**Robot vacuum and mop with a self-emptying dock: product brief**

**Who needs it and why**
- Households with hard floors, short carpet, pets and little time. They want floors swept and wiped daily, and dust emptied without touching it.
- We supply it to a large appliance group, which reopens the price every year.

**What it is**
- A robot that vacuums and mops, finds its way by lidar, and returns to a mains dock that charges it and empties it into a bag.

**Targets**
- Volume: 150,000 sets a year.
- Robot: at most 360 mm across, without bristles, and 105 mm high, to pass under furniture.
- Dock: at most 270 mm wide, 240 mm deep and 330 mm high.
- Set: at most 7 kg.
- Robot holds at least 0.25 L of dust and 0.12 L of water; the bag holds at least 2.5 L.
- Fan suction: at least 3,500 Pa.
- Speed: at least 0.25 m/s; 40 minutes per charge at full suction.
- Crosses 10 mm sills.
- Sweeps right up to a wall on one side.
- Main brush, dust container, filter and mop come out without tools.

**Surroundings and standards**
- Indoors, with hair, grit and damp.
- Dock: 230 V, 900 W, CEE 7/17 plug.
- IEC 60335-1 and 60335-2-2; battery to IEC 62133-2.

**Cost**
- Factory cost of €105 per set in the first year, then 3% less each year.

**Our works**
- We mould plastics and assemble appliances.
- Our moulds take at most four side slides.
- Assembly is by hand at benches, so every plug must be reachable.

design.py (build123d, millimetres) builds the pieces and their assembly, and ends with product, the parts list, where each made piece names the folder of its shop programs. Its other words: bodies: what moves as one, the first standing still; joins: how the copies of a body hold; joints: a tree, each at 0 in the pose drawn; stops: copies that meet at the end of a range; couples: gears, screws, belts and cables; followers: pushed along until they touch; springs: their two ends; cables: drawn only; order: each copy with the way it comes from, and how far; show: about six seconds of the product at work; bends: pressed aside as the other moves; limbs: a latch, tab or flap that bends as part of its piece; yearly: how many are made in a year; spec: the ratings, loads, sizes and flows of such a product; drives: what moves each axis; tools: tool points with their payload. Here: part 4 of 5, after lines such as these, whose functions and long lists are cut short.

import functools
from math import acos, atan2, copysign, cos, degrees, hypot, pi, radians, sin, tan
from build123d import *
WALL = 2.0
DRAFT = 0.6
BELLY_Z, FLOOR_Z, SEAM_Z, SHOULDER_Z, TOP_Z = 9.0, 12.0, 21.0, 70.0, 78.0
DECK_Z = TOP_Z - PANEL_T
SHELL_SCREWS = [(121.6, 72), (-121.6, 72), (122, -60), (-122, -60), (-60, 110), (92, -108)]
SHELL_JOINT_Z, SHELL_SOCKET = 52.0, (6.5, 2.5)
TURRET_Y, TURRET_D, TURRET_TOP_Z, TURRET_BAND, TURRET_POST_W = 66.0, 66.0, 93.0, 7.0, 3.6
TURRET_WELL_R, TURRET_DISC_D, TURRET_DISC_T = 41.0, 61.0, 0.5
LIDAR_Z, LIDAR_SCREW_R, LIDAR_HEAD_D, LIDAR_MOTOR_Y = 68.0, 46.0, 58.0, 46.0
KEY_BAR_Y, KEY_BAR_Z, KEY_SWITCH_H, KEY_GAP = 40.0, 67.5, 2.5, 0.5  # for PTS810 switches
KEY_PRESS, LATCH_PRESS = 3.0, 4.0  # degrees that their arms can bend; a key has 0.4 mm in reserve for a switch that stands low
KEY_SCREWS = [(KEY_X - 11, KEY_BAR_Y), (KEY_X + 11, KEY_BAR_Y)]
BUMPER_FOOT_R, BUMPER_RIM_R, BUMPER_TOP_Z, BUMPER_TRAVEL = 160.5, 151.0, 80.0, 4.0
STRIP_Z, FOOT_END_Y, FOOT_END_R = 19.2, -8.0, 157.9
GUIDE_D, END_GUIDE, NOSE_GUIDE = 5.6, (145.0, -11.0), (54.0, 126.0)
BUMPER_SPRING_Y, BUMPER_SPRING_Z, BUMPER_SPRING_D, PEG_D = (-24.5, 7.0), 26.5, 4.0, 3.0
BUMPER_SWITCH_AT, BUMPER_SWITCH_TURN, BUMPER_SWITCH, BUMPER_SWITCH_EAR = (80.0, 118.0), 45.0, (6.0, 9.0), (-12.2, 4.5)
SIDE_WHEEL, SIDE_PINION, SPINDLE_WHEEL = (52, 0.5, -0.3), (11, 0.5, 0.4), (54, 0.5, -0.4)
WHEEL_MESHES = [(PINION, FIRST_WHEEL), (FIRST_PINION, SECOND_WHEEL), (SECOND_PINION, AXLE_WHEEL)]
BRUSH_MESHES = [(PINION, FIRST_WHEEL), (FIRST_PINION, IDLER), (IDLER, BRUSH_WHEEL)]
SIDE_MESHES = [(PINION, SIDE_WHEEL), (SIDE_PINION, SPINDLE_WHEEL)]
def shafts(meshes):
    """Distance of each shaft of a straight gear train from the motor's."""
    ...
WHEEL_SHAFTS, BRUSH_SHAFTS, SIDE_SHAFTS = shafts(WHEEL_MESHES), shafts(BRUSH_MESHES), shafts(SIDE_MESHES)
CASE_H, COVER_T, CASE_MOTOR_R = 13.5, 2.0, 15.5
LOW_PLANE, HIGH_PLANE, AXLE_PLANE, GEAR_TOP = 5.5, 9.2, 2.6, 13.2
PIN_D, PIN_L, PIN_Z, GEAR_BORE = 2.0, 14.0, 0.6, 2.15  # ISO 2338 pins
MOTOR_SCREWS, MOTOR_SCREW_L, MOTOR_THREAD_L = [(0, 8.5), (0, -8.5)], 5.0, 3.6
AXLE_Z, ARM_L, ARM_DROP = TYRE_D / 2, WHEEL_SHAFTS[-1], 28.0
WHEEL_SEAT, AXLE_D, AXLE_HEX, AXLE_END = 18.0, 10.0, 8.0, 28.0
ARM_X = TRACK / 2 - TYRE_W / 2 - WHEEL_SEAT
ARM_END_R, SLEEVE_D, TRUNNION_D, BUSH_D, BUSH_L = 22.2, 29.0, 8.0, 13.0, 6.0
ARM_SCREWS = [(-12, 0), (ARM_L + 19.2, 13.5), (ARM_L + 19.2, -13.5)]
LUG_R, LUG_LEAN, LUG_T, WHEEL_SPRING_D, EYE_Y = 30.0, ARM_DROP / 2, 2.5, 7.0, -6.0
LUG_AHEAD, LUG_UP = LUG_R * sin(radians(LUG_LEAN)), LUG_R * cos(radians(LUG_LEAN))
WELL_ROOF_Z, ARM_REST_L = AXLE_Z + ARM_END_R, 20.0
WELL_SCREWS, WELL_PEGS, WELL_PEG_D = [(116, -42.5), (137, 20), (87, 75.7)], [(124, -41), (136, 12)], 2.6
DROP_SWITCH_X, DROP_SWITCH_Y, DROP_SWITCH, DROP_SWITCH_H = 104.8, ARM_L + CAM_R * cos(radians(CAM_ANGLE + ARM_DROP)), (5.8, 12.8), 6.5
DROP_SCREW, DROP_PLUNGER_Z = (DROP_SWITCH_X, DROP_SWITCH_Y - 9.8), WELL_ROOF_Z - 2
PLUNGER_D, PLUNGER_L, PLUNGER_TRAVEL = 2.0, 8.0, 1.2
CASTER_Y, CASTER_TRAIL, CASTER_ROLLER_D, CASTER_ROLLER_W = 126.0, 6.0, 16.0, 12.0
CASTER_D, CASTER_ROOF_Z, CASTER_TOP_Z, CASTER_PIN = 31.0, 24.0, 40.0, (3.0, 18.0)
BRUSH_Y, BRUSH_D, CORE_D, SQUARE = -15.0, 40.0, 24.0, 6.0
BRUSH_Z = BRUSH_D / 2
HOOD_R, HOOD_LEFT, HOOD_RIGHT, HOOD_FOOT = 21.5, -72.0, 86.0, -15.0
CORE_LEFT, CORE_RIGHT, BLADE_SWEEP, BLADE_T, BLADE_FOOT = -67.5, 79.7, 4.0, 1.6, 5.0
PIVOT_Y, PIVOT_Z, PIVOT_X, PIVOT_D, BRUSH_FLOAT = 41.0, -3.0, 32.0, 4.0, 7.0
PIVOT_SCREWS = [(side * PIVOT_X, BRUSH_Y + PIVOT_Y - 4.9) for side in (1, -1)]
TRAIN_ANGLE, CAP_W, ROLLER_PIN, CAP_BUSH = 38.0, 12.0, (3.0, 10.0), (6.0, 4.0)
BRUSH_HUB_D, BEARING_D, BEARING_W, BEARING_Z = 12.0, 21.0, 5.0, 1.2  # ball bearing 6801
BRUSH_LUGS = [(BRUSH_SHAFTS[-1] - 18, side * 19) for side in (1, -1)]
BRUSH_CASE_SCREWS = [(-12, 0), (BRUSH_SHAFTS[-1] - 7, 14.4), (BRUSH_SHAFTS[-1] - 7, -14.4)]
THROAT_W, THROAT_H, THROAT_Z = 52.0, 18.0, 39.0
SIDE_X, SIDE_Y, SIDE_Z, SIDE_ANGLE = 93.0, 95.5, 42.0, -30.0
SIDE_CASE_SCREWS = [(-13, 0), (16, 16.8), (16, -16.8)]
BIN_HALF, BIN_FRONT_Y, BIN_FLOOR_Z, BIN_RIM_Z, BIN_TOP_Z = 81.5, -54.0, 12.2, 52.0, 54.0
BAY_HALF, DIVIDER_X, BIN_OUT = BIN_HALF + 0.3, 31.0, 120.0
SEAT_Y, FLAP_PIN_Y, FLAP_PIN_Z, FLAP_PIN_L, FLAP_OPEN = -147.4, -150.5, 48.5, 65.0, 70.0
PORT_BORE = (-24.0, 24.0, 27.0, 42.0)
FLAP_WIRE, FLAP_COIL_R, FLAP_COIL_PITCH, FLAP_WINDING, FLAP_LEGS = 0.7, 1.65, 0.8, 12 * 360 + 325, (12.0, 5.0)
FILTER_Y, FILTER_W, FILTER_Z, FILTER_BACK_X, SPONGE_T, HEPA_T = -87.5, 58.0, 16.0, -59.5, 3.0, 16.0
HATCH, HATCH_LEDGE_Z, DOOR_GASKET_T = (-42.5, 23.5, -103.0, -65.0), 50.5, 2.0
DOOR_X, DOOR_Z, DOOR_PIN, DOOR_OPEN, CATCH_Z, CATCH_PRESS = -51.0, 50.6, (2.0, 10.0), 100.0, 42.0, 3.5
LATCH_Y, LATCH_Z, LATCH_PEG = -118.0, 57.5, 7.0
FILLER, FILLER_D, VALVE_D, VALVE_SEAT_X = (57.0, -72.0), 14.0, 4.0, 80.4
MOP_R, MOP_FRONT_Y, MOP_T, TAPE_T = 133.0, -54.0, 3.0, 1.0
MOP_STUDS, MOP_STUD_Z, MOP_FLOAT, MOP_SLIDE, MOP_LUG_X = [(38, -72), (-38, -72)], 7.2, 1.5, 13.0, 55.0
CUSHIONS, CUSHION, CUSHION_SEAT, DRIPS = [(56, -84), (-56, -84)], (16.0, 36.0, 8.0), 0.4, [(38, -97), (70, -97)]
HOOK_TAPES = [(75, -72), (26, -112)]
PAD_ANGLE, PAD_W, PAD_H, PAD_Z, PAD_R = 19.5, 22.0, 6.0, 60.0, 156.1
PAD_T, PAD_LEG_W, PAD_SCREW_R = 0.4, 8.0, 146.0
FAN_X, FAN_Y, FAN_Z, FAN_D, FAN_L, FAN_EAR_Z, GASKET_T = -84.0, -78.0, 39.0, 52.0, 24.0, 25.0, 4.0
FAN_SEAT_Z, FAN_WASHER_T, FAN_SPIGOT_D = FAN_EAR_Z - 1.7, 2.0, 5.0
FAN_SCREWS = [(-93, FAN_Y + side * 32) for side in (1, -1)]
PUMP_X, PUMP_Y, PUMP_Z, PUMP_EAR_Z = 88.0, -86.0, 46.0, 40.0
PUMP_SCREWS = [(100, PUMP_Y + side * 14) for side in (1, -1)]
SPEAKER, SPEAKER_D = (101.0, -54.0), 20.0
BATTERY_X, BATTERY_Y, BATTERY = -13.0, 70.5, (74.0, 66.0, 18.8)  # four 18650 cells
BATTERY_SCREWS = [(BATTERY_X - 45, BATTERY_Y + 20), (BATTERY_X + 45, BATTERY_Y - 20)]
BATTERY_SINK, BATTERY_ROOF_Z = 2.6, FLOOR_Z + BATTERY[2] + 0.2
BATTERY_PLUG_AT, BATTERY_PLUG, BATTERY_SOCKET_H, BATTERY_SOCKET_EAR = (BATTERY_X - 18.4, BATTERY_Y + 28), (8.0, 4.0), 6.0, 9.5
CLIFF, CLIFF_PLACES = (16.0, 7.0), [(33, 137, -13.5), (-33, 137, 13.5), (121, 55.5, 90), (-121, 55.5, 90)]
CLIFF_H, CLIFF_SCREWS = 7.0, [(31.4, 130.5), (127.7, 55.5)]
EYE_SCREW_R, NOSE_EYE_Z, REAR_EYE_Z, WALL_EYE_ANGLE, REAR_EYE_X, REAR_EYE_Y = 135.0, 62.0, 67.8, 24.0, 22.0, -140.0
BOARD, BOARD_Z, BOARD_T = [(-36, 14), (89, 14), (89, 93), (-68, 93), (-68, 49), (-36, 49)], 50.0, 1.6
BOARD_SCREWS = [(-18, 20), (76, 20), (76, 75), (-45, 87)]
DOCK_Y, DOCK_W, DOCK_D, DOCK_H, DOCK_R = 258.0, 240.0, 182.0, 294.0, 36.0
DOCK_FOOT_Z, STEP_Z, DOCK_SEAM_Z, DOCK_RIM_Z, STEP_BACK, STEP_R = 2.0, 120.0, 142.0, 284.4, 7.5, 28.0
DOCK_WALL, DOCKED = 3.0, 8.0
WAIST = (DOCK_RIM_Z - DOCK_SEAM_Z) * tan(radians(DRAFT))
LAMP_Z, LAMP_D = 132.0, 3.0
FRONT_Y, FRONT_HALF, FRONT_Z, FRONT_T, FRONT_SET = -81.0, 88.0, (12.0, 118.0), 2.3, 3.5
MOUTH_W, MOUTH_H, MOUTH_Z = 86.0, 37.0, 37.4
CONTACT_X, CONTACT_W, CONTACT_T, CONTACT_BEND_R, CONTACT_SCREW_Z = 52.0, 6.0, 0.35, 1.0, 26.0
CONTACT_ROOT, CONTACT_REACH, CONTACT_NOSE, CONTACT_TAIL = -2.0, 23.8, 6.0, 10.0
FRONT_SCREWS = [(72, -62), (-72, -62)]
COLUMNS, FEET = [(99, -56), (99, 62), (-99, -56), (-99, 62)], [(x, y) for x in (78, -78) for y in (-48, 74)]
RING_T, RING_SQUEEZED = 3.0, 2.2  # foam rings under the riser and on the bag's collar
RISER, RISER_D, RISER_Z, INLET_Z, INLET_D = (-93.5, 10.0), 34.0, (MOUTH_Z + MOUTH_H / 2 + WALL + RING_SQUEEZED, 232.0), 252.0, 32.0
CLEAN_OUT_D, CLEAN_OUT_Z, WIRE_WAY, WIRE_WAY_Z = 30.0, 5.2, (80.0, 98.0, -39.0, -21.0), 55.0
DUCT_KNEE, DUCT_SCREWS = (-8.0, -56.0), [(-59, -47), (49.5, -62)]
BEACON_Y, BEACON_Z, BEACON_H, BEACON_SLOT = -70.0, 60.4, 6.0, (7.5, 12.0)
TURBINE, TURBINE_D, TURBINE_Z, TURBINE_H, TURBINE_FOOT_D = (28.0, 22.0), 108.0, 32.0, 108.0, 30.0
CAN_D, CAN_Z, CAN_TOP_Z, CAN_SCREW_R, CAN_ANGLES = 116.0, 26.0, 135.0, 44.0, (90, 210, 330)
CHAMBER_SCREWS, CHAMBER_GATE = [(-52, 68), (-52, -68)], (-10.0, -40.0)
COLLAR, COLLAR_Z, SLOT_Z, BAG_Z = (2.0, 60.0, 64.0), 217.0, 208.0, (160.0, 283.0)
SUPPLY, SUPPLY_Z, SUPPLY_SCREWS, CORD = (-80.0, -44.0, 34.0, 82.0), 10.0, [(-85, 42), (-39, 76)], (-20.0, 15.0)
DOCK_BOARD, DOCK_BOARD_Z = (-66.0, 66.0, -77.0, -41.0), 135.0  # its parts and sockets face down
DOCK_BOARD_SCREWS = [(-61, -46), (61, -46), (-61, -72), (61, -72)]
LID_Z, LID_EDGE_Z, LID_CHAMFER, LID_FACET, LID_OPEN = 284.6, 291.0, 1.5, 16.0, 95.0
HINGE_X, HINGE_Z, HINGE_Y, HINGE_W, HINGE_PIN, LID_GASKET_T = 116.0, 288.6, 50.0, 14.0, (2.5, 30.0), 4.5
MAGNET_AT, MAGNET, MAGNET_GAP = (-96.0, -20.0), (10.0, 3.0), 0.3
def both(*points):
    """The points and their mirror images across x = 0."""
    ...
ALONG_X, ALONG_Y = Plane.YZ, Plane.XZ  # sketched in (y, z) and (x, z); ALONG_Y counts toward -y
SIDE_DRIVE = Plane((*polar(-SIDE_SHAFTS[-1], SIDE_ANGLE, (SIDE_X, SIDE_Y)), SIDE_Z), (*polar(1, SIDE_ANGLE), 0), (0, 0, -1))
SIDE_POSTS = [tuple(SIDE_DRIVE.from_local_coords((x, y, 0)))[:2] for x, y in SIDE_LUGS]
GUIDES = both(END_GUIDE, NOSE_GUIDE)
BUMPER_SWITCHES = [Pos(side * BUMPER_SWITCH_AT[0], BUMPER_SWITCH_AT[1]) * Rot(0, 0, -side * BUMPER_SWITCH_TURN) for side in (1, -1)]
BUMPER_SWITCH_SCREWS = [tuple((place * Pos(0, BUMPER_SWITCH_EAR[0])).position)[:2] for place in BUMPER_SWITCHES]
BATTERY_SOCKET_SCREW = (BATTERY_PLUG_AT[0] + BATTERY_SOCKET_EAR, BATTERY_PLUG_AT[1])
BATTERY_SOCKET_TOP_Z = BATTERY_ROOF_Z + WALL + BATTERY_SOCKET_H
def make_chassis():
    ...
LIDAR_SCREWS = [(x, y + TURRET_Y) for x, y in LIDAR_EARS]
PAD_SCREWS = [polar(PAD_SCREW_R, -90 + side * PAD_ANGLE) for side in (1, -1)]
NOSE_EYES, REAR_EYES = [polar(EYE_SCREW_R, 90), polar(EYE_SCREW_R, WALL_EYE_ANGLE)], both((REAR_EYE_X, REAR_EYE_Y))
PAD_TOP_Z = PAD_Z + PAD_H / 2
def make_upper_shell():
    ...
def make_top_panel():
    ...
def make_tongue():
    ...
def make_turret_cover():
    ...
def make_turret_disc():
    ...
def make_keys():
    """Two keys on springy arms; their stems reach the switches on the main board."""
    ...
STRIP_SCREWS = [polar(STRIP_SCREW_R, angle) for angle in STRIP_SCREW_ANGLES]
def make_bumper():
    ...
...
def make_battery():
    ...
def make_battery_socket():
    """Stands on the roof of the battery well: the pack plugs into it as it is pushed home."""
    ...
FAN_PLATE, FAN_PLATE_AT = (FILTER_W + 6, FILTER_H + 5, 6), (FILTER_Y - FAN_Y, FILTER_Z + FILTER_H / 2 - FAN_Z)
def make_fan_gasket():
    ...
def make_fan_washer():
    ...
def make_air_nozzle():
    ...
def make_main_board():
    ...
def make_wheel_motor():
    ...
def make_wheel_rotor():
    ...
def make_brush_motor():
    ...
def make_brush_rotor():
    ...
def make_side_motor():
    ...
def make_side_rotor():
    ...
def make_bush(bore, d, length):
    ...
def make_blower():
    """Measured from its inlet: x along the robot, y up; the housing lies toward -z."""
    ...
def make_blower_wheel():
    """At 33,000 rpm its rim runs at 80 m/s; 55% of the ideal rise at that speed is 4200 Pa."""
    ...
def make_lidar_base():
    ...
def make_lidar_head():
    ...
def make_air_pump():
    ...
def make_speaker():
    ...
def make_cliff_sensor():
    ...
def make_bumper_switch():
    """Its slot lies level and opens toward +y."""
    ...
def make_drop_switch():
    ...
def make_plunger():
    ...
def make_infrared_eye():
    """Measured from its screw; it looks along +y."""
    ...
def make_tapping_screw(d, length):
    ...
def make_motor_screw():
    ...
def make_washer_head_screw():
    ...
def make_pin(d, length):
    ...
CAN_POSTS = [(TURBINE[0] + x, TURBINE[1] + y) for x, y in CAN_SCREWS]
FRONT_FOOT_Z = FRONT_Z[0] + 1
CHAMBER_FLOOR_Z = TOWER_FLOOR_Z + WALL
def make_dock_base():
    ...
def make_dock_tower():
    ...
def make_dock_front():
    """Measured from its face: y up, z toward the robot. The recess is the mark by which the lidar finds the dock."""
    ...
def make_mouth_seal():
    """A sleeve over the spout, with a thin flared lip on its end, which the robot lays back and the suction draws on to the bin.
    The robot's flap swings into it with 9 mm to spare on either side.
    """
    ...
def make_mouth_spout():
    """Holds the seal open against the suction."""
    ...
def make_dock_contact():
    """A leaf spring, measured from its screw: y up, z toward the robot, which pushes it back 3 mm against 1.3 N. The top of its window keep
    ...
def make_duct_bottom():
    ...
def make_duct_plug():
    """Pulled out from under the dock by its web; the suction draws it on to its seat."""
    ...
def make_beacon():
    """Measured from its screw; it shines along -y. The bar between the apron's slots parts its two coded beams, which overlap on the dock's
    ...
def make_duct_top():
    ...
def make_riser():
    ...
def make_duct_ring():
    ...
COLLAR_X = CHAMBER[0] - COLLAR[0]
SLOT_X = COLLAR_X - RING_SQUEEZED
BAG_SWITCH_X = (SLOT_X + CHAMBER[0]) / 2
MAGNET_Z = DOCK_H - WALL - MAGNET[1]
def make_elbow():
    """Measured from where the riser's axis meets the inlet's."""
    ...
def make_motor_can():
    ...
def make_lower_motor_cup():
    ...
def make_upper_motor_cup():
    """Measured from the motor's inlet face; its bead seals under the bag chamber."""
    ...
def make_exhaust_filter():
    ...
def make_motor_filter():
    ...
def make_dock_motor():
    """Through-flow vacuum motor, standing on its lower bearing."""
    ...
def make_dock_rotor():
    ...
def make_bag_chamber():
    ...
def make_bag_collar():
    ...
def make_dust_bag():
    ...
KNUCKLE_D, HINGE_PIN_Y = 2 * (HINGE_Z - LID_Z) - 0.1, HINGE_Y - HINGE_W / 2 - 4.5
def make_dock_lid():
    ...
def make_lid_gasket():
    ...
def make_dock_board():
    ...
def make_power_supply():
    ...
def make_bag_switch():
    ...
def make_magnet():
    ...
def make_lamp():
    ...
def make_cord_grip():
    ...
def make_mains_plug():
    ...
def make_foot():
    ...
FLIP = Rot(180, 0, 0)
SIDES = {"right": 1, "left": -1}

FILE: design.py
ARMS = {name: Plane((side * ARM_X, ARM_L, AXLE_Z), (0, -1, 0), (side, 0, 0)).location for name, side in SIDES.items()}
BRUSH = Pos(0, BRUSH_Y, BRUSH_Z)
BRUSH_CASE, SIDE_CASE, DOCK = BRUSH * BRUSH_DRIVE.location, SIDE_DRIVE.location, Pos(0, DOCK_Y)
FRONT = DOCK * Plane((0, FRONT_Y, 0), (1, 0, 0), (0, -1, 0)).location
LIDAR, FAN, CAN = Pos(0, TURRET_Y, LIDAR_Z), Pos(FAN_X, FAN_Y, FAN_Z) * ALONG_X.location, DOCK * Pos(*TURBINE)
FILTERS = Plane((FILTER_BACK_X, FILTER_Y, FILTER_Z + FILTER_H / 2), (0, 1, 0), (-1, 0, 0)).location
CASTER_AXLE, FLAP_AXLE = (0, CASTER_Y - CASTER_TRAIL, CASTER_ROLLER_D / 2), (0, FLAP_PIN_Y, FLAP_PIN_Z)
DOCK_BACK_Y = DOCK_D / 2 - (DOCK_RIM_Z - CORD[1]) * tan(radians(DRAFT))
PLUG_AT = (25, DOCK_Y + DOCK_D / 2 + 52, 18.5)


def phases(meshes):
    """How far each shaft is turned, so that every tooth faces a gap."""
    angles = [0]
    for driver, follower in meshes:
        angles.append((180 + 180 / follower[0] - angles[-1] * driver[0] / follower[0]))
    return angles


def on_shaft(meshes, k, z=0.0):
    return Pos(shafts(meshes)[k], 0, z) * Rot(0, 0, phases(meshes)[k])


def from_above(points, z, place=Location()):
    return [place * Pos(x, y, z) for x, y in points]


def from_below(points, z, place=Location()):
    return [place * Pos(x, y, z) * FLIP for x, y in points]


ROLLER = BRUSH * Rot(TRAIN_ANGLE - phases(BRUSH_MESHES)[3], 0, 0)
SIDE_TURN = 7 * 360 / SPINDLE_WHEEL[0]
SIDE_HUB = Pos(SIDE_X, SIDE_Y) * Rot(0, 0, SIDE_ANGLE - phases(SIDE_MESHES)[2] - SIDE_TURN)
INLET_FLAP = Pos(0, BIN_FRONT_Y - 2.2, BIN_RIM_Z) * ALONG_Y.location * Rot(-DRAFT, 0, 0)
DOCK_BOARD_PLACE = DOCK * Pos(0, 0, DOCK_BOARD_Z) * Rot(0, 180, 0)
CASES = {**ARMS, "brush": BRUSH_CASE, "side": SIDE_CASE}
LID_TOP = CASE_H + COVER_T

# Every screw and gear pin, under the name of what it holds
GEAR_PINS = {name: from_above([(x, 0) for x in train[1:-1]], PIN_Z, CASES[name])
             for name, train in (("right", WHEEL_SHAFTS), ("left", WHEEL_SHAFTS), ("brush", BRUSH_SHAFTS), ("side", SIDE_SHAFTS))}
MACHINE_SCREWS = {name: from_above(MOTOR_SCREWS, WALL, place) for name, place in CASES.items()}
SCREWS = {
    **{name: from_above([(ARM_L, 0)], AXLE_END + WALL, place) for name, place in ARMS.items()},
    "wheel housings": from_above(both(*WELL_SCREWS), AXLE_Z + WALL),
    "side drive": from_above(SIDE_POSTS, SIDE_Z),
    "pump": from_above(PUMP_SCREWS, PUMP_EAR_Z + WALL),
    "main board": from_above(BOARD_SCREWS, BOARD_Z + BOARD_T),
    "shell": from_below(SHELL_SCREWS, SHELL_JOINT_Z - WALL),
    "battery": from_below(BATTERY_SCREWS, BELLY_Z + BATTERY_SINK),
    "supply": from_above(SUPPLY_SCREWS, SUPPLY_Z + WALL, DOCK),
    "can": from_above(CAN_POSTS, CAN_Z + WALL, DOCK),
    "chamber": from_below(CHAMBER_SCREWS, DOCK_SEAM_Z, DOCK),
    "dock board": from_below(DOCK_BOARD_SCREWS, DOCK_BOARD_Z - BOARD_T, DOCK),
}
SMALL_SCREWS = {
    **{name: from_above(ARM_SCREWS, LID_TOP, place) for name, place in ARMS.items()},
    "brush": from_above(BRUSH_CASE_SCREWS, LID_TOP, BRUSH_CASE),
    "brush case": from_above(BRUSH_LUGS, WALL, BRUSH_CASE),
    "side": from_above(SIDE_CASE_SCREWS, LID_TOP, SIDE_CASE),
    "side hub": from_below([(SIDE_X, SIDE_Y)], HUB_SEAT_Z - WALL),
    "strip": from_below(STRIP_SCREWS, STRIP_Z),
    "shell fittings": from_below(KEY_SCREWS, KEY_BAR_Z) + from_below(PAD_SCREWS, PAD_TOP_Z - PAD_T) + from_below(NOSE_EYES, NOSE_EYE_Z - WALL) + from_below(REAR_EYES, REAR_EYE_Z - WALL),
    "lidar": from_below(LIDAR_SCREWS, LIDAR_Z - WALL),
    "chassis fittings": from_above(BUMPER_SWITCH_SCREWS, FLOOR_Z + BUMPER_SWITCH_EAR[1] + WALL) + from_above([BATTERY_SOCKET_SCREW], BATTERY_SOCKET_TOP_Z),
    "latch": from_above([(0, LATCH_Y)], LATCH_Z + WALL),
    "contacts": from_below(both((CONTACT_X, CONTACT_SCREW_Z)), CONTACT_ROOT - CONTACT_T, FRONT),
    "beacon": from_above([(0, BEACON_Y)], BEACON_Z + WALL, DOCK),
}
LONG_SCREWS = {"tower": from_below(COLUMNS, DOCK_SEAM_Z - DOCK_WALL, DOCK), "duct": from_above(DUCT_SCREWS, MOUTH_Z + WALL, DOCK)}
WASHER_SCREWS = {
    "cliff sensors": from_above(both(*CLIFF_SCREWS), FLOOR_Z + CLIFF_H),
    "drop switches": from_above(both(DROP_SCREW), WELL_ROOF_Z + WALL + DROP_SWITCH_H),
    "fan": from_above(FAN_SCREWS, FAN_EAR_Z + WALL),
    "pivots": from_above(PIVOT_SCREWS, BRUSH_Z + PIVOT_Z + PIVOT_D / 2 + 0.2),
    "guides": from_above(GUIDES, STRIP_Z + WALL + 0.2),
    "dock front": from_above(FRONT_SCREWS, FRONT_FOOT_Z + WALL, DOCK),
    "mop": from_below(MOP_STUDS, MOP_STUD_Z),
}


def every(places):
    return [place for group in places.values() for place in group]


if __name__ == "__main__":
    motor_pinion, first_gear, second_gear, axle_gear = make_motor_pinion(), make_first_gear(), make_second_gear(), make_axle_gear()
    arm_cover, bush, wheel, tyre = make_wheel_arm_cover(), make_bush(AXLE_D, BUSH_D, BUSH_L), make_wheel(), make_tyre()
    wheel_motor, wheel_rotor, wheel_spring, bumper_spring = make_wheel_motor(), make_wheel_rotor(), make_wheel_spring(), make_bumper_spring()
    blade, bristle_row, tuft, eye = make_roller_blade(), make_bristle_row(), make_bristle_tuft(), make_infrared_eye()
    cliff_sensor, bumper_switch, drop_switch, plunger = make_cliff_sensor(), make_bumper_switch(), make_drop_switch(), make_plunger()
    charging_pad, dock_contact, fan_washer, valve, hook_tape, foot = make_charging_pad(), make_dock_contact(), make_fan_washer(), make_tank_valve(), make_hook_tape(), make_foot()
    motor_screw, washer_head_screw, duct_ring, magnet, cushion = make_motor_screw(), make_washer_head_screw(), make_duct_ring(), make_magnet(), make_mop_cushion()
    forward = Rot(-90, 0, 0)
    assembly = Compound(children=[
        Location() * make_chassis(),  # Chassis-1
        Location() * make_upper_shell(),  # Upper shell-1
        Pos(0, 0, DECK_Z) * make_top_panel(),  # Top panel-1
        Pos(0, 0, DECK_Z) * make_tongue(),  # Tongue-1
        LIDAR * make_turret_cover(),  # Turret cover-1
        Pos(0, TURRET_Y, TURRET_TOP_Z - TURRET_DISC_T) * make_turret_disc(),  # Turret disc-1
        LIDAR * make_lidar_base(),  # Lidar base-1
        LIDAR * make_lidar_head(),  # Lidar head-1
        Pos(0, 0, KEY_BAR_Z) * make_keys(),  # Keys-1
        Location() * make_bumper(),  # Bumper-1
        Location() * make_front_window(),  # Front window-1
        Location() * make_side_window(),  # Side window-1
        Pos(0, 0, STRIP_Z) * make_bumper_strip(),  # Bumper strip-1
        *[Pos(side * END_GUIDE[0], BUMPER_SPRING_Y[0] + PEG_D / 2 + 0.1, BUMPER_SPRING_Z) * forward * bumper_spring for side in (1, -1)],  # Bumper spring
        *[place * Pos(0, 0, FLOOR_Z) * bumper_switch for place in BUMPER_SWITCHES],  # Bumper switch
        ARMS["right"] * make_right_wheel_arm(),  # Right wheel arm-1
        ARMS["left"] * make_left_wheel_arm(),  # Left wheel arm-1
        *[arm * Pos(0, 0, CASE_H) * arm_cover for arm in ARMS.values()],  # Wheel arm cover
        *[arm * Pos(ARM_L, 0, CASE_H) * bush for arm in ARMS.values()],  # Axle bush
        *[arm * wheel_motor for arm in ARMS.values()],  # Wheel motor
        *[arm * wheel_rotor for arm in ARMS.values()],  # Wheel motor rotor
        *[case * Pos(0, 0, LOW_PLANE - 0.5) * motor_pinion for case in CASES.values()],  # Motor pinion
        *[case * on_shaft(WHEEL_MESHES, 1, LOW_PLANE) * first_gear for case in (*ARMS.values(), BRUSH_CASE)],  # First gear
        *[arm * on_shaft(WHEEL_MESHES, 2, GEAR_TOP) * FLIP * second_gear for arm in ARMS.values()],  # Second gear
        *[arm * on_shaft(WHEEL_MESHES, 3) * axle_gear for arm in ARMS.values()],  # Axle gear
        *[arm * on_shaft(WHEEL_MESHES, 3, WHEEL_SEAT) * wheel for arm in ARMS.values()],  # Wheel
        *[arm * on_shaft(WHEEL_MESHES, 3, WHEEL_SEAT) * tyre for arm in ARMS.values()],  # Tyre
        Location() * make_right_wheel_housing(),  # Right wheel housing-1
        Location() * make_left_wheel_housing(),  # Left wheel housing-1
        *[Pos(side * SPRING_X, EYE_Y + 4.1, SPRING_Z) * forward * wheel_spring for side in (1, -1)],  # Wheel spring
        *[Pos(side * DROP_SWITCH_X, DROP_SWITCH_Y, WELL_ROOF_Z + WALL) * drop_switch for side in (1, -1)],  # Wheel drop switch
        *[Pos(side * DROP_SWITCH_X, DROP_SWITCH_Y, DROP_PLUNGER_Z) * plunger for side in (1, -1)],  # Wheel drop plunger
        Pos(0, CASTER_Y) * make_caster_fork(),  # Caster fork-1
        Pos(0, CASTER_Y, CASTER_TOP_Z) * make_caster_stem(),  # Caster stem-1
        Pos(*CASTER_AXLE) * ALONG_X.location * make_caster_roller(),  # Caster roller-1
        Pos(*CASTER_AXLE) * ALONG_X.offset(-CASTER_PIN[1] / 2).location * make_pin(*CASTER_PIN),  # Caster pin-1
        BRUSH * make_brush_frame(),  # Brush frame-1
        BRUSH * make_brush_guard(),  # Brush guard-1
        Pos(0, BRUSH_Y) * make_scraper_strip(),  # Scraper strip-1
        Pos(0, BRUSH_Y - HOOD_R, THROAT_Z) * ALONG_Y.location * make_brush_duct(),  # Brush duct-1
        BRUSH_CASE * make_brush_gear_case(),  # Brush gear case-1
        BRUSH_CASE * Pos(0, 0, CASE_H) * make_brush_gear_cover(),  # Brush gear cover-1
        BRUSH_CASE * make_brush_motor(),  # Brush motor-1
        BRUSH_CASE * make_brush_rotor(),  # Brush motor rotor-1
        BRUSH_CASE * on_shaft(BRUSH_MESHES, 2, HIGH_PLANE) * make_idler_gear(),  # Idler gear-1
        BRUSH_CASE * on_shaft(BRUSH_MESHES, 3) * make_brush_gear(),  # Brush gear-1
        BRUSH_CASE * Pos(BRUSH_SHAFTS[3], 0, BEARING_Z) * make_brush_bearing(),  # Brush bearing-1
        BRUSH_CASE * Pos(BRUSH_SHAFTS[3], 0, BEARING_Z) * make_brush_bearing_ring(),  # Brush bearing ring-1
        ROLLER * make_roller_core(),  # Roller core-1
        *[ROLLER * Rot(angle, 0, 0) * blade for angle in (0, 180)],  # Roller blade
        *[ROLLER * Rot(angle, 0, 0) * bristle_row for angle in (90, 270)],  # Bristle row
        ROLLER * ALONG_X.offset(CORE_RIGHT).location * make_roller_plug(),  # Roller plug-1
        BRUSH * ALONG_X.offset(CORE_RIGHT + 1.7).location * make_bearing_cap(),  # Bearing cap-1
        BRUSH * ALONG_X.offset(CORE_RIGHT + 1.7).location * make_bush(ROLLER_PIN[0] + 0.02, *CAP_BUSH),  # Cap bush-1
        ROLLER * ALONG_X.offset(CORE_RIGHT + ROLLER_PIN_Z).location * make_pin(*ROLLER_PIN),  # Roller pin-1
        SIDE_CASE * make_side_gear_case(),  # Side gear case-1
        SIDE_CASE * Pos(0, 0, CASE_H) * make_side_gear_cover(),  # Side gear cover-1
        SIDE_CASE * make_side_motor(),  # Side motor-1
        SIDE_CASE * make_side_rotor(),  # Side motor rotor-1
        SIDE_CASE * on_shaft(SIDE_MESHES, 1, LOW_PLANE) * make_side_gear(),  # Side gear-1
        SIDE_CASE * on_shaft(SIDE_MESHES, 2) * Rot(0, 0, SIDE_TURN) * make_spindle_gear(),  # Spindle gear-1
        SIDE_HUB * make_side_brush_hub(),  # Side brush hub-1
        *[SIDE_HUB * Rot(0, 0, angle) * tuft for angle in (0, 180)],  # Bristle tuft
        Location() * make_bin(),  # Bin-1
        Location() * make_bin_lid(),  # Bin lid-1
        Location() * make_bin_door(),  # Bin door-1
        Pos(0, 0, BIN_RIM_Z - DOOR_GASKET_T) * make_door_gasket(),  # Door gasket-1
        *[Pos(DOOR_X, y + 4 * side, DOOR_Z) * Rot(90 * side, 0, 0) * make_pin(*DOOR_PIN) for y, side in zip(DOOR_Y, (-1, 1))],  # Door pin
        INLET_FLAP * make_inlet_flap(),  # Inlet flap-1
        Pos(0, LATCH_Y, LATCH_Z) * make_bin_latch(),  # Bin latch-1
        Pos(*FLAP_AXLE) * ALONG_Y.location * make_flap(),  # Flap-1
        Pos(0, FLAP_PIN_Y - FLAP_FACE + WALL, sum(PORT_BORE[2:]) / 2) * forward * make_flap_seal(),  # Flap seal-1
        Pos(*FLAP_AXLE) * ALONG_X.offset(-FLAP_PIN_L / 2).location * make_pin(PIN_D, FLAP_PIN_L),  # Flap pin-1

        Pos(*FLAP_AXLE) * Plane((FLAP_COIL_L / 2, 0, 0), (0, -1, 0), (-1, 0, 0)).location * make_flap_spring(),  # Flap spring-1
        Pos(*FILLER, BIN_TOP_Z - 1.5) * make_filler_plug(),  # Filler plug-1
        Pos(VALVE_SEAT_X, PUMP_Y, PUMP_Z) * ALONG_X.location * valve,  # Tank valve-1
        *[Pos(x, y, BIN_FLOOR_Z + WALL) * valve for x, y in DRIPS],  # Drip valve
        FILTERS * make_sponge_filter(),  # Sponge filter-1
        FILTERS * Pos(0, 0, SPONGE_T) * make_hepa_filter(),  # HEPA filter-1
        Location() * make_mop_plate(),  # Mop plate-1
        *[Pos(x, y, MOP_T) * hook_tape for x, y in both(*HOOK_TAPES)],  # Hook tape
        Location() * make_mop_pad(),  # Mop pad-1
        *[Pos(x, y, MOP_PLATE_Z + WALL - CUSHION_SEAT) * cushion for x, y in CUSHIONS],  # Mop cushion
        Pos(0, 0, MOP_T) * make_wick_strip(),  # Wick strip-1
        FAN * make_blower(),  # Blower-1
        FAN * make_blower_wheel(),  # Blower wheel-1
        FAN * Pos(*FAN_PLATE_AT) * make_fan_gasket(),  # Fan gasket-1
        *[Pos(x, y, FAN_SEAT_Z) * fan_washer for x, y in FAN_SCREWS],  # Fan washer
        Pos(PUMP_X, PUMP_Y, PUMP_Z) * make_air_pump(),  # Air pump-1
        Pos(PUMP_X, PUMP_Y, PUMP_Z) * Rot(0, -90, 0) * make_air_nozzle(),  # Air nozzle-1
        Pos(*SPEAKER, FLOOR_Z) * make_speaker(),  # Speaker-1
        Pos(BATTERY_X, BATTERY_Y, BATTERY_Z) * make_battery(),  # Battery-1
        Pos(*BATTERY_PLUG_AT, BATTERY_SOCKET_TOP_Z) * make_battery_socket(),  # Battery socket-1
        Pos(0, 0, BELLY_Z) * make_battery_cover(),  # Battery cover-1
        Pos(0, 0, BOARD_Z) * make_main_board(),  # Main board-1
        *[Pos(x, y, FLOOR_Z) * Rot(0, 0, turn) * cliff_sensor for x, y, turn in CLIFF_PLACES],  # Cliff sensor
        Pos(*NOSE_EYES[0], NOSE_EYE_Z) * eye,  # Obstacle sensor-1
        Pos(*NOSE_EYES[1], NOSE_EYE_Z) * Rot(0, 0, WALL_EYE_ANGLE - 90) * eye,  # Obstacle sensor-2
        *[Pos(x, y, REAR_EYE_Z) * Rot(0, 0, 180) * eye for x, y in REAR_EYES],  # Beacon receiver
        *[Pos(x, y, PAD_TOP_Z) * Rot(0, 0, 180 + side * PAD_ANGLE) * charging_pad for (x, y), side in zip(PAD_SCREWS, (1, -1))],  # Charging pad
        DOCK * make_dock_base(),  # Dock base-1
        DOCK * make_dock_tower(),  # Dock tower-1
        FRONT * make_dock_front(),  # Dock front-1
        FRONT * Pos(0, MOUTH_Z) * make_mouth_seal(),  # Mouth seal-1
        FRONT * Pos(0, MOUTH_Z) * make_mouth_spout(),  # Mouth spout-1
        *[place * dock_contact for place in from_above(both((CONTACT_X, CONTACT_SCREW_Z)), CONTACT_ROOT, FRONT)],  # Dock contact
        DOCK * Pos(0, 0, MOUTH_Z) * make_duct_bottom(),  # Duct bottom-1
        DOCK * Pos(0, 0, MOUTH_Z) * make_duct_top(),  # Duct top-1
        DOCK * Pos(*RISER, CLEAN_OUT_Z) * make_duct_plug(),  # Duct plug-1
        DOCK * Pos(0, BEACON_Y, BEACON_Z) * make_beacon(),  # Beacon-1
        DOCK * Pos(*RISER, RISER_Z[0]) * make_riser(),  # Riser-1
        DOCK * Pos(*RISER, RISER_Z[0] - RING_SQUEEZED) * duct_ring,  # Duct ring-1
        DOCK * Pos(COLLAR_X - RING_T, RISER[1], INLET_Z) * ALONG_X.location * duct_ring,  # Duct ring-2
        DOCK * Pos(*RISER, INLET_Z) * make_elbow(),  # Elbow-1
        CAN * make_motor_can(),  # Motor can-1
        CAN * Pos(0, 0, CAN_Z + WALL) * make_lower_motor_cup(),  # Lower motor cup-1
        CAN * Pos(0, 0, TURBINE_Z + TURBINE_H) * make_upper_motor_cup(),  # Upper motor cup-1
        CAN * Pos(0, 0, TURBINE_Z) * make_dock_motor(),  # Dock motor-1
        CAN * Pos(0, 0, TURBINE_Z) * make_dock_rotor(),  # Dock motor rotor-1
        CAN * Pos(0, 0, CAN_Z + WALL) * make_exhaust_filter(),  # Exhaust filter-1
        CAN * Pos(0, 0, CHAMBER_FLOOR_Z) * make_motor_filter(),  # Motor filter-1
        DOCK * make_bag_chamber(),  # Bag chamber-1
        DOCK * Pos(COLLAR_X, RISER[1], INLET_Z) * ALONG_X.location * make_bag_collar(),  # Bag collar-1
        DOCK * make_dust_bag(),  # Dust bag-1
        DOCK * Pos(BAG_SWITCH_X, RISER[1], SLOT_Z) * make_bag_switch(),  # Bag switch-1
        DOCK * Pos(BAG_SWITCH_X, RISER[1], COLLAR_Z - PLUNGER_L) * plunger,  # Bag switch plunger-1
        DOCK * make_dock_lid(),  # Dock lid-1
        DOCK * Pos(0, 0, DOCK_H - WALL - LID_GASKET_T) * make_lid_gasket(),  # Lid gasket-1
        *[DOCK * Pos(*MAGNET_AT, z) * magnet for z in (MAGNET_Z, MAGNET_Z - MAGNET_GAP - MAGNET[1])],  # Magnet
        *[DOCK * Pos(HINGE_X, side * HINGE_PIN_Y, HINGE_Z) * Rot(-90 * side, 0, 0) * make_pin(*HINGE_PIN) for side in (1, -1)],  # Hinge pin
        DOCK_BOARD_PLACE * make_dock_board(),  # Dock board-1
        DOCK * Pos(0, 0, SUPPLY_Z) * make_power_supply(),  # Power supply-1
        DOCK * Pos(0, -DOCK_D / 2 + WAIST + DOCK_WALL + 0.13, LAMP_Z) * ALONG_Y.location * make_lamp(),  # Lamp-1
        DOCK * Pos(CORD[0], DOCK_BACK_Y + 0.03, CORD[1]) * forward * make_cord_grip(),  # Cord grip-1
        Pos(*PLUG_AT) * ALONG_X.location * make_mains_plug(),  # Mains plug-1
        *[DOCK * Pos(x, y, 3) * foot for x, y in FEET],  # Foot
        *[place * make_pin(PIN_D, PIN_L) for place in every(GEAR_PINS)],  # Gear pin
        *[place * motor_screw for place in every(MACHINE_SCREWS)],  # Motor screw
        *[place * make_tapping_screw(2.9, 9.5) for place in every(SCREWS)],  # Screw
        *[place * make_tapping_screw(2.2, 6.5) for place in every(SMALL_SCREWS)],  # Small screw
        *[place * make_tapping_screw(2.9, 13) for place in every(LONG_SCREWS)],  # Long screw
        *[place * washer_head_screw for place in every(WASHER_SCREWS)],  # Washer head screw
    ])


# ---- Product --------------------------------------------------------------------------------

def numbered(piece, places):
    """The names of a piece's copies, under what they hold."""
    count = iter(range(1, 99))
    return {key: [f"{piece}-{next(count)}" for _ in group] for key, group in places.items()}


def ones(*pieces, n=1):
    return [f"{piece}-{n}" for piece in pieces]


def several(piece, count):
    return [f"{piece}-{n + 1}" for n in range(count)]


def made(material, finish, *names, **words):
    return {name: {"folder": name.lower().replace(" ", "_"), "material": material, "finish": finish, **words} for name in names}


def bought(what, material, finish, grams=None, **words):
    return {"bought": what, "material": material, "finish": finish, **({"grams": grams} if grams else {}), **words}


def unit(what, fixed, moving, material, finish, grams, **words):
    return {fixed: bought(what, material, finish, grams[0], **words), moving: bought(what, material, finish, grams[1])}


def spot(place, x=0.0, y=0.0, z=0.0):
    return [round(v, 3) for v in (place * Pos(x, y, z)).position]


def hinge(name, on, at, axis, **words):
    return {"name": name, "type": "hinge", "on": on, "moves": name, "at": list(at), "axis": list(axis), **words}


def plunger_slide(name, on, at, axis):
    return {"name": name, "type": "slide", "on": on, "moves": name, "at": list(at), "axis": list(axis), "range": [0, PLUNGER_TRAVEL]}


def train(joints, copies, meshes):
    """Couples from the output back to the motor."""
    return [{"follows": joints[k], "drive": joints[k + 1], "ratio": -wheel[0] / pinion[0], "between": copies[k:k + 2]} for k, (pinion, wheel) in enumerate(meshes)][::-1]


def put(copies, way=None, travel=40, **words):
    return {"put": [copies] if isinstance(copies, str) else copies, **({"from": list(way), "travel": travel} if way else {}), **words}


def group(name, *steps):
    return {"group": name, "steps": list(steps)}


def headings(points):
    return [(Vector(points[min(k + 1, len(points) - 1)]) - Vector(points[max(k - 1, 0)])).normalized() for k in range(len(points))]


def lead(d, finish, bodies, points):
    return {"d": d, "finish": finish, "through": [[b, [round(v, 2) for v in p], [round(v, 2) for v in w]] for b, p, w in zip(bodies, points, headings(points))]}


def cores(d, finishes, bodies, points, row=(1, 0, 0), pitch=None):
    """Cores side by side. They leave the first point along the row of its pins, this far apart, and close up."""
    across, sides = Vector(row), []
    for way, apart in zip(headings(points), [pitch or d, ((pitch or d) + d) / 2] + [d] * len(points)):
        across = (across - way * across.dot(way)).normalized()
        sides.append(across * apart)
    return [lead(d, finish, bodies, [Vector(p) + side * (n - (len(finishes) - 1) / 2) for p, side in zip(points, sides)]) for n, finish in enumerate(finishes)]


UP, DOWN, RIGHT, LEFT, AHEAD, BEHIND = (0, 0, 1), (0, 0, -1), (1, 0, 0), (-1, 0, 0), (0, 1, 0), (0, -1, 0)
pins, motor_screws = numbered("Gear pin", GEAR_PINS), numbered("Motor screw", MACHINE_SCREWS)
screws, small = numbered("Screw", SCREWS), numbered("Small screw", SMALL_SCREWS)
long_screws, washer_screws = numbered("Long screw", LONG_SCREWS), numbered("Washer head screw", WASHER_SCREWS)
MOTOR_THREADS = [{"male": False, "d": 2.5, "pitch": 0.45, "from": [x, y, 0], "to": [x, y, -MOTOR_THREAD_L]} for x, y in MOTOR_SCREWS]
BLACK, GLOSS, GREY, WHITE = "#1b1b1d plastic", "#0d0d0f plastic", "#5f6164 plastic", "white plastic"

pieces = {
    **made("ABS", BLACK, "Chassis", "Upper shell", "Bumper", "Bumper strip", "Battery cover", "Right wheel housing", "Left wheel housing",
           "Wheel arm cover", "Wheel", "Brush frame", "Brush guard", "Flap", "Mop plate", "Duct bottom", "Duct top", "Riser", "Elbow", "Mouth spout"),
    **made("ABS", GREY, "Top panel", "Keys"),
    **made("ABS", "#2a2624 plastic", "Tongue"),
    **made("ABS", "#23272e plastic", "Bin", "Bin lid", "Bin door"),
    **made("ABS", "#e8622c plastic", "Roller core"),
    **made("PC-ABS", "#b9bbbd paint", "Turret cover"),
    **made("aluminium 5052-H32", "#6d6e70 anodised aluminium", "Turret disc"),
    **made("PC", GLOSS, "Front window", "Side window"),
    **made("PC V0", GLOSS, "Dock front"),
    **made("ABS V0", BLACK, "Dock base", "Dock tower", "Bag chamber"),
    **made("ABS V0", "#3c3d3f plastic", "Dock lid"),
    **made("PP V0", BLACK, "Motor can"),
    **made("acetal (POM)", WHITE, "First gear", "Axle gear", "Brush gear", "Side gear", "Roller plug"),
    **made("PA6", "#e6e0cc plastic", "Motor pinion", "Second gear", "Idler gear", "Spindle gear"),
    **made("acetal (POM)", BLACK, "Caster roller", "Bin latch", "Side gear case", "Side gear cover"),
    **made("PA6", BLACK, "Caster fork", "Bearing cap", "Right wheel arm", "Left wheel arm", "Brush gear case", "Brush gear cover"),
    **made("TPU", BLACK, "Side brush hub"),
    **made("TPE", "black rubber", "Tyre"),
    **made("rubber NR", "#e8622c rubber", "Roller blade"),
    **made("rubber EPDM", "black rubber", "Lower motor cup", "Upper motor cup", "Fan washer", "Flap seal", "Inlet flap", "Duct plug"),
    **made("silicone", "black rubber", "Brush duct", "Filler plug", "Air nozzle", "Mouth seal"),
    **made("foam", "black foam", "Door gasket", "Mop cushion", "Fan gasket", "Lid gasket", "Sponge filter", "Motor filter", "Exhaust filter", "Duct ring"),
    **made("felt", "black fabric", "Scraper strip"),
    **made("felt", "white fabric", "Wick strip"),
    **made("fabric", "#8b8d90 fabric", "Mop pad"),
    **made("card", "white card", "Bag collar"),
    **made("stainless steel 304", "steel", "Caster stem"),
    **made("brass C260", "nickel", "Charging pad"),
    **made("phosphor bronze", "nickel", "Dock contact", flexible=True),
    **made("spring steel", "steel", "Wheel spring", "Bumper spring"),
    **made("stainless spring steel 301", "steel", "Flap spring", flexible=True),
    **made("FR4", "green", "Main board", "Dock board"),
    **unit("DC motor 370, 12 V 5000 rpm 3 W, with Hall encoder", "Wheel motor", "Wheel motor rotor", "mild steel S235", "zinc steel", (40, 17), threads=MOTOR_THREADS),
    **unit("DC motor 370, 14.4 V 12000 rpm 10 W", "Brush motor", "Brush motor rotor", "mild steel S235", "zinc steel", (38, 16), threads=MOTOR_THREADS),
    **unit("DC motor 500, 12 V 5000 rpm 1.5 W", "Side motor", "Side motor rotor", "mild steel S235", "zinc steel", (32, 13), threads=MOTOR_THREADS),
    **unit("brushless blower fan motor 14.4 V 35 W 33000 rpm 4200 Pa with driver and inlet guard", "Blower", "Blower wheel", "PBT-GF30", BLACK, (120, 10)),
    **unit("360 degree lidar scanner 5 V 2 W with belt motor", "Lidar base", "Lidar head", "PC", GLOSS, (115, 60)),
    **unit("vacuum fan motor 230 V 900 W, class II, with thermal cut-out", "Dock motor", "Dock motor rotor", "mild steel S235", "zinc steel", (690, 360)),
    "Battery": bought("Li-ion battery pack 14.4 V 3200 mAh, four 18650 cells, with protection board and thermistor", "PVC", "blue plastic", 200),
    "Battery socket": bought("keyed battery connector, 3 poles, 10 A", "PA6-GF30", BLACK, 1.5),
    "Tank valve": bought("duckbill check valve 4 mm", "silicone", "black rubber", 0.1),
    "Drip valve": bought("duckbill check valve 4 mm, opening at 2 kPa", "silicone", "black rubber", 0.1),
    "Air pump": bought("diaphragm air pump 5 V 0.8 W", "ABS", WHITE, 18),
    "Speaker": bought("speaker 20 mm 8 ohm 1 W", "steel DC01", "zinc steel", 4),
    "Cliff sensor": bought("infrared cliff sensor 3.3 V", "PC", GLOSS, 2),
    "Obstacle sensor": bought("infrared distance sensor 3.3 V", "PC", GLOSS, 2),
    "Beacon receiver": bought("infrared receiver 38 kHz 3.3 V", "PC", GLOSS, 2),
    "Beacon": bought("twin infrared emitter module 940 nm 5 V", "PC", GLOSS, 2),
    "Bumper switch": bought("slotted optical switch 3.3 V", "PC", BLACK, 1),
    **unit("subminiature microswitch 30 V 0.1 A", "Wheel drop switch", "Wheel drop plunger", "PA6-GF30", BLACK, (1, 0.1)),
    **unit("detector microswitch 30 V 0.1 A", "Bag switch", "Bag switch plunger", "PA6-GF30", BLACK, (1, 0.1)),
    "Lamp": bought("indicator LED 3 mm 5 V with resistor, wired", "PC", "#55585c plastic", 0.3),
    "Power supply": bought("enclosed power supply 230 V to 20 V 1.2 A, class II", "PC V0", BLACK, 110),
    "Cord grip": bought("strain relief grommet and cord clamp for a 10 mm hole", "PA6", BLACK, 2),
    "Mains plug": bought("mains plug CEE 7/17 250 V 16 A with 1.5 m cord", "PVC", BLACK, 130),
    "HEPA filter": bought("pleated HEPA filter cassette 58 x 34 x 16 with pull ribbon", "felt", "white fabric", 11),
    "Dust bag": bought("fleece filter dust bag 3 L", "fabric", "white fabric", 25),
    "Bristle row": bought("nylon bristle strip 141 x 9", "PA6", BLACK, 3, flexible=True),
    "Bristle tuft": bought("nylon bristle tuft 2.6 x 59", "PA6", "grey plastic", 0.5, flexible=True),
    "Hook tape": bought("self-adhesive hook tape 20 mm", "fabric", "black fabric", 0.6),
    "Axle bush": bought("sintered bronze bush 10x13x6", "sintered bronze", "bronze", 2.2),
    "Cap bush": bought("sintered bronze bush 3x6x4", "sintered bronze", "bronze", 0.6),
    "Brush bearing": {"bought": "BEARING 6801"},
    "Brush bearing ring": {"bought": "BEARING 6801"},
    "Roller pin": {"bought": "ISO2338 3x10"},
    "Foot": {"bought": "FOOT 10x3"},
    "Gear pin": {"bought": "ISO2338 2x14"},
    "Magnet": {"bought": "MAGNET 10x3"},
    "Caster pin": bought("grooved pin ISO 8745, 3 x 18", "stainless steel 303", "steel", 1.0),
    "Door pin": bought("grooved pin ISO 8745, 2 x 10", "stainless steel 303", "steel", 0.25),
    "Hinge pin": bought("grooved pin ISO 8745, 2.5 x 30", "stainless steel 303", "steel", 1.1),
    "Flap pin": bought("stainless steel shaft 2 x 65", "stainless steel 304", "steel", 1.6),
    "Motor screw": {"bought": "ISO7045 M2.5x5"},  # with a locking patch
    "Screw": {"bought": "TAPPING 2.9x9.5"},
    "Small screw": {"bought": "TAPPING 2.2x6.5"},
    "Long screw": {"bought": "TAPPING 2.9x13"},
    "Washer head screw": bought("washer head tapping screw ST2.9x8", "cold-heading steel C10C", "zinc steel", 1.1, threads=[{"male": True, "d": 2.9, "pitch": -1.1, "from": [0, 0, 0], "to": [0, 0, -8]}]),
}

bodies = {
    "dock": ["Dock base-1"],
    "lid": ones("Dock lid", "Lid gasket", "Magnet") + several("Hinge pin", 2),
    "dock fan": ["Dock motor rotor-1"],
    "bag": ones("Dust bag", "Bag collar") + ["Duct ring-2"],
    "bag plunger": ["Bag switch plunger-1"],
    "robot": ones("Chassis", "Upper shell", "Top panel", "Tongue", "Turret cover", "Turret disc", "Lidar base", "Keys", "Right wheel housing", "Left wheel housing", "Side gear case",
                  "Side gear cover", "Side motor", "Blower", "Fan gasket", "Air pump", "Air nozzle", "Speaker", "Battery", "Battery socket", "Battery cover", "Main board", "Brush duct")
    + [copy for piece in ("Bumper spring", "Bumper switch", "Wheel spring", "Wheel drop switch", "Fan washer", "Obstacle sensor", "Beacon receiver", "Charging pad") for copy in several(piece, 2)]
    + several("Cliff sensor", 4) + pins["side"] + motor_screws["side"]
    + [copy for key in ("side", "shell fittings", "lidar", "chassis fittings") for copy in small[key]]
    + [copy for key in ("cliff sensors", "drop switches", "fan", "pivots", "guides") for copy in washer_screws[key]]
    + [copy for key in ("wheel housings", "side drive", "pump", "main board", "shell", "battery") for copy in screws[key]],
    "lidar": ["Lidar head-1"],
    "fan": ["Blower wheel-1"],
    "bumper": ones("Bumper", "Bumper strip", "Front window", "Side window") + small["strip"],
    "caster": ones("Caster fork", "Caster pin", "Caster stem"),
    "caster roller": ["Caster roller-1"],
    "brush frame": ones("Brush frame", "Brush guard", "Scraper strip", "Brush gear case", "Brush gear cover", "Brush motor", "Brush bearing", "Bearing cap", "Cap bush")
    + pins["brush"] + motor_screws["brush"] + small["brush"] + small["brush case"],
    "main brush": ones("Brush gear", "Brush bearing ring", "Roller core", "Roller plug", "Roller pin") + several("Roller blade", 2) + several("Bristle row", 2),
    "brush idler": ["Idler gear-1"],
    "brush first gear": ["First gear-3"],
    "brush rotor": ["Brush motor rotor-1", "Motor pinion-3"],
    "side brush": ones("Spindle gear", "Side brush hub") + several("Bristle tuft", 2) + small["side hub"],
    "side gear": ["Side gear-1"],
    "side rotor": ["Side motor rotor-1", "Motor pinion-4"],
    "bin": ones("Bin", "Bin lid", "Bin latch", "Flap pin", "Flap spring", "Filler plug", "Tank valve", "Sponge filter", "HEPA filter", "Inlet flap")
    + several("Drip valve", 2) + several("Door pin", 2) + washer_screws["mop"] + small["latch"],
    "bin door": ones("Bin door", "Door gasket"),
    "mop": ones("Mop plate", "Wick strip", "Mop pad") + several("Hook tape", 4) + several("Mop cushion", 2),
    "flap": ones("Flap", "Flap seal"),
}

joins = [
    *[[copy, "Upper shell-1", "glue"] for copy in ones("Top panel", "Tongue")],
    ["Turret disc-1", "Turret cover-1", "glue"],
    *[[copy, "Bumper-1", "glue"] for copy in ones("Front window", "Side window")],
    ["Speaker-1", "Chassis-1", "glue"], ["Fan gasket-1", "Blower-1", "glue"], ["Air nozzle-1", "Air pump-1", "press"],
    *[[copy, "Caster fork-1", "press"] for copy in ones("Caster pin", "Caster stem")],
    *[[copy, "Brush gear case-1", "press"] for copy in pins["brush"]],
    ["Motor pinion-3", "Brush motor rotor-1", "press"], ["Brush guard-1", "Brush frame-1", "snap"],
    ["Scraper strip-1", "Brush guard-1", "glue"],
    ["Roller plug-1", "Roller core-1", "press"],  # its bearing cap keeps it in
    ["Roller pin-1", "Roller plug-1", "press"], ["Cap bush-1", "Bearing cap-1", "press"], ["Brush bearing-1", "Brush gear case-1", "press"], ["Brush bearing ring-1", "Brush gear-1", "press"],
    *[[copy, "Roller core-1", "glue"] for copy in several("Roller blade", 2)],
    *[[copy, "Roller core-1", "glue"] for copy in several("Bristle row", 2)],  # a row is bought as tufts woven into a backing strip
    [pins["side"][0], "Side gear case-1", "press"], ["Motor pinion-4", "Side motor rotor-1", "press"],
    *[[copy, "Side brush hub-1", "press"] for copy in several("Bristle tuft", 2)],  # loose filaments, doubled over a wire anchor
    ["Bin lid-1", "Bin-1", "weld"], ["Filler plug-1", "Bin lid-1", "press"], ["Flap seal-1", "Flap-1", "glue"],
    *[[copy, "Bin-1", "press"] for copy in ones("Sponge filter", "HEPA filter", "Tank valve") + several("Drip valve", 2)],
    ["Inlet flap-1", "Bin-1", "glue"], ["Door gasket-1", "Bin door-1", "glue"],
    *[[copy, "Bin lid-1", "press"] for copy in several("Door pin", 2)],
    *[[copy, "Mop plate-1", "glue"] for copy in ["Wick strip-1"] + several("Mop cushion", 2)],
    *[join for tape in several("Hook tape", 4) for join in ([tape, "Mop plate-1", "glue"], ["Mop pad-1", tape, "sew"])],  # hook and loop
    ["Duct top-1", "Duct bottom-1", "weld"], ["Mouth seal-1", "Dock front-1", "press"], ["Riser-1", "Elbow-1", "glue"], ["Elbow-1", "Bag chamber-1", "glue"],
    ["Mouth spout-1", "Mouth seal-1", "press"], ["Duct plug-1", "Duct bottom-1", "press"],
    *[[copy, "Motor can-1", "press"] for copy in ones("Lower motor cup", "Exhaust filter")],
    *[[copy, "Dock motor-1", "press"] for copy in ones("Lower motor cup", "Upper motor cup")],
    ["Duct ring-1", "Duct top-1", "glue"], ["Motor filter-1", "Bag chamber-1", "press"],
    *[[copy, "Bag chamber-1", "glue"] for copy in ("Bag switch-1", "Magnet-2")],
    *[[copy, "Bag collar-1", "glue"] for copy in ("Dust bag-1", "Duct ring-2")],
    *[[copy, "Dock lid-1", "glue"] for copy in ones("Lid gasket", "Magnet")],
    *[[copy, "Dock lid-1", "press"] for copy in several("Hinge pin", 2)],
    ["Cord grip-1", "Dock base-1", "snap"],
    *[[copy, "Dock base-1", "glue"] for copy in ["Lamp-1"] + several("Foot", 4)],
]

joints = [
    # The robot is joined to nothing: its wheels drive it anywhere, and turn it without end. Nose first, only its bumper gives against the dock
    {"name": "travel", "type": "turn-slide", "on": "dock", "moves": "robot", "at": [0, 0, 0], "axis": BEHIND, "about": UP, "range": {"slide": [-DOCKED, 400], "turn": [-180, 180]}, "loose": True,
     "after": {"bumper": BUMPER_TRAVEL}},
    hinge("lid", "dock", spot(DOCK, HINGE_X, 0, HINGE_Z), AHEAD, range=[0, LID_OPEN], holds_by="hand"),  # shut, two magnets keep it on its gasket; open, it leans past upright
    {"name": "bag", "type": "slide", "on": "dock", "moves": "bag", "at": spot(DOCK, SLOT_X, RISER[1], INLET_Z), "axis": UP, "range": [0, 140], "comes_out": True, "holds_by": "hand",
     "after": {"lid": LID_OPEN}},
    plunger_slide("bag plunger", "dock", spot(DOCK, BAG_SWITCH_X, RISER[1], COLLAR_Z), UP),
    hinge("dock fan", "dock", spot(CAN, z=TURBINE_Z), UP),
    hinge("lidar", "robot", spot(LIDAR), UP),
    hinge("fan", "robot", spot(FAN, z=-15), RIGHT),
    {"name": "bumper", "type": "slide", "on": "robot", "moves": "bumper", "at": [0, NOSE_GUIDE[1], STRIP_Z], "axis": BEHIND, "range": [0, BUMPER_TRAVEL]},  # it also floats 2.2 mm to either side, and yaws
    hinge("caster", "robot", (0, CASTER_Y, CASTER_ROOF_Z), UP),
    hinge("caster roller", "caster", CASTER_AXLE, LEFT),
    hinge("brush frame", "robot", spot(BRUSH, 0, PIVOT_Y, PIVOT_Z), LEFT, range=[0, BRUSH_FLOAT]),
    *[hinge(name, "brush frame", spot(BRUSH_CASE, x, 0, HIGH_PLANE), LEFT) for name, x in zip(("brush rotor", "brush first gear", "brush idler", "main brush"), BRUSH_SHAFTS)],
    *[hinge(name, "robot", spot(SIDE_CASE, x, 0, HIGH_PLANE), UP) for name, x in zip(("side rotor", "side gear", "side brush"), SIDE_SHAFTS)],
    {"name": "bin", "type": "slide", "on": "robot", "moves": "bin", "at": [0, FILTER_Y, BIN_FLOOR_Z], "axis": BEHIND, "range": [0, BIN_OUT], "comes_out": True, "after": {"latch": LATCH_PRESS}},
    hinge("flap", "bin", FLAP_AXLE, LEFT, range=[0, FLAP_OPEN], holds_by="load"),
    hinge("bin door", "bin", (DOOR_X, CATCH_Y, DOOR_Z), BEHIND, range=[0, DOOR_OPEN], holds_by=["Bin door-1", "Bin lid-1"], after={"bin": BIN_OUT, "door catch": CATCH_PRESS}),
    {"name": "mop", "type": "slide", "on": "bin", "moves": "mop", "at": [0, MOP_STUDS[0][1], MOP_STUD_Z], "axis": UP, "range": [-MOP_FLOAT, MOP_FLOAT], "lifted": True},
]
couples = [
    *train(["brush rotor", "brush first gear", "brush idler", "main brush"], ["Motor pinion-3", "First gear-3", "Idler gear-1", "Brush gear-1"], BRUSH_MESHES),
    *train(["side rotor", "side gear", "side brush"], ["Motor pinion-4", "Side gear-1", "Spindle gear-1"], SIDE_MESHES),
]
drives = [
    {"joint": "main brush", "by": ones("Brush motor", "Brush motor rotor"), "rated": 0.05, "peak": 0.17, "speed": 7800},
    {"joint": "side brush", "by": ones("Side motor", "Side motor rotor"), "rated": 0.04, "peak": 0.2, "speed": 1000},
    {"joint": "lidar", "by": ones("Lidar base", "Lidar head"), "rated": 0.003, "peak": 0.008, "speed": 2000},
    {"joint": "fan", "by": ones("Blower", "Blower wheel"), "rated": 0.0075, "peak": 0.02, "speed": 198000},
    {"joint": "dock fan", "by": ones("Dock motor", "Dock motor rotor"), "rated": 0.16, "peak": 0.3, "speed": 210000},
]
stops = [
    *[{"joint": "bumper", "at": end, "between": ["Bumper strip-1", "Chassis-1"]} for end in (0, BUMPER_TRAVEL)],
    {"joint": "brush frame", "at": 0, "between": ["Brush frame-1", "Chassis-1"]},
    {"joint": "brush frame", "at": BRUSH_FLOAT, "between": ["Brush frame-1", "Upper shell-1"]},
    {"joint": "bin", "at": 0, "between": ["Bin-1", "Chassis-1"]},
    {"joint": "bin door", "at": DOOR_OPEN, "between": ["Bin door-1", "Bin lid-1"]},
    {"joint": "mop", "at": -MOP_FLOAT, "between": ["Mop plate-1", washer_screws["mop"][0]]},
    {"joint": "mop", "at": MOP_FLOAT, "between": ["Mop plate-1", "Bin-1"]},
    {"joint": "bag", "at": 0, "between": ["Dust bag-1", "Bag chamber-1"]},
    {"joint": "lid", "at": LID_OPEN, "between": ["Dock lid-1", "Dock tower-1"]},
]
springs = [{"copy": "Flap spring-1", "from": ["bin", [-FLAP_COIL_L / 2, FLAP_PIN_Y - 4.2, BIN_RIM_Z - 0.2]], "to": ["flap", [FLAP_COIL_L / 2, FLAP_PIN_Y - FLAP_COIL_R, FLAP_PIN_Z - FLAP_LEGS[0]]]}]
followers = [{"joint": "bag plunger", "between": ["Bag switch plunger-1", "Bag collar-1"], "toward": 1}]
wheel_steps = []

for n, (name, side) in enumerate(SIDES.items(), 1):
    arm, housing, outward, inward = f"{name.title()} wheel arm-1", f"{name.title()} wheel housing-1", (side, 0, 0), (-side, 0, 0)
    motor, rotor, pinion, first, second, axle, cover, axle_bush, hub, tread, switch, feeler, pull = ones(
        "Wheel motor", "Wheel motor rotor", "Motor pinion", "First gear", "Second gear", "Axle gear", "Wheel arm cover", "Axle bush", "Wheel", "Tyre", "Wheel drop switch", "Wheel drop plunger", "Wheel spring", n=n)
    turning = [f"{name} {shaft}" for shaft in ("rotor", "first gear", "second gear", "wheel")]
    bodies[f"{name} arm"] = [arm, cover, axle_bush, motor, *pins[name], *motor_screws[name], *small[name]]
    bodies[f"{name} plunger"] = [feeler]
    bodies.update(zip(turning, ([rotor, pinion], [first], [second], [axle, hub, tread, *screws[name]])))
    joins += [*[[pin, arm, "press"] for pin in pins[name]], [pinion, rotor, "press"], [axle_bush, cover, "press"], [tread, hub, "press"]]
    joints += [hinge(f"{name} arm", "robot", spot(ARMS[name]), RIGHT, range=[0, ARM_DROP], lifted=True),
               *[hinge(shaft, f"{name} arm", spot(ARMS[name], x, 0, HIGH_PLANE), LEFT) for shaft, x in zip(turning, WHEEL_SHAFTS)],
               plunger_slide(f"{name} plunger", "robot", (side * DROP_SWITCH_X, DROP_SWITCH_Y, DROP_PLUNGER_Z), UP)]
    followers.append({"joint": f"{name} plunger", "between": [feeler, arm], "toward": -1})
    couples += train(turning, [pinion, first, second, axle], WHEEL_MESHES)
    drives.append({"joint": turning[-1], "by": [motor, rotor], "rated": 0.2, "peak": 0.8, "speed": 500})
    stops += [{"joint": f"{name} arm", "at": 0, "between": [arm, housing]}, {"joint": f"{name} arm", "at": ARM_DROP, "between": [arm, "Chassis-1"]}]
    springs += [{"copy": pull, "from": ["robot", [side * SPRING_X, EYE_Y, SPRING_Z]], "to": [f"{name} arm", [side * SPRING_X, ARM_L + LUG_AHEAD, SPRING_Z]]},
                {"copy": f"Bumper spring-{n}", "from": ["bumper", [side * END_GUIDE[0], BUMPER_SPRING_Y[0], BUMPER_SPRING_Z]], "to": ["robot", [side * END_GUIDE[0], BUMPER_SPRING_Y[1], BUMPER_SPRING_Z]]}]
    wheel_steps += [
        group(f"{name} cover", put(cover), put(axle_bush, inward)),
        group(f"{name} hub", put(hub), put(tread, outward)),
        group(f"{name} drive", put(arm), put(pins[name], outward), put([motor, rotor], inward), put(motor_screws[name], outward), put(pinion, outward), put(first, outward), put(axle, outward),
              put(second, outward), put(f"@{name} cover", outward), put(small[name], outward), put(f"@{name} hub", outward), put(screws[name], outward)),
        put(f"@{name} drive", UP, 80), put(housing, UP, 80), put([switch, feeler], UP), put(pull, UP),
    ]

order = [
    # robot
    put("Chassis-1"),
    put(several("Cliff sensor", 4) + several("Bumper switch", 2) + ones("Speaker", "Battery socket"), UP, 60),
    put(washer_screws["cliff sensors"] + small["chassis fittings"], UP, 60),
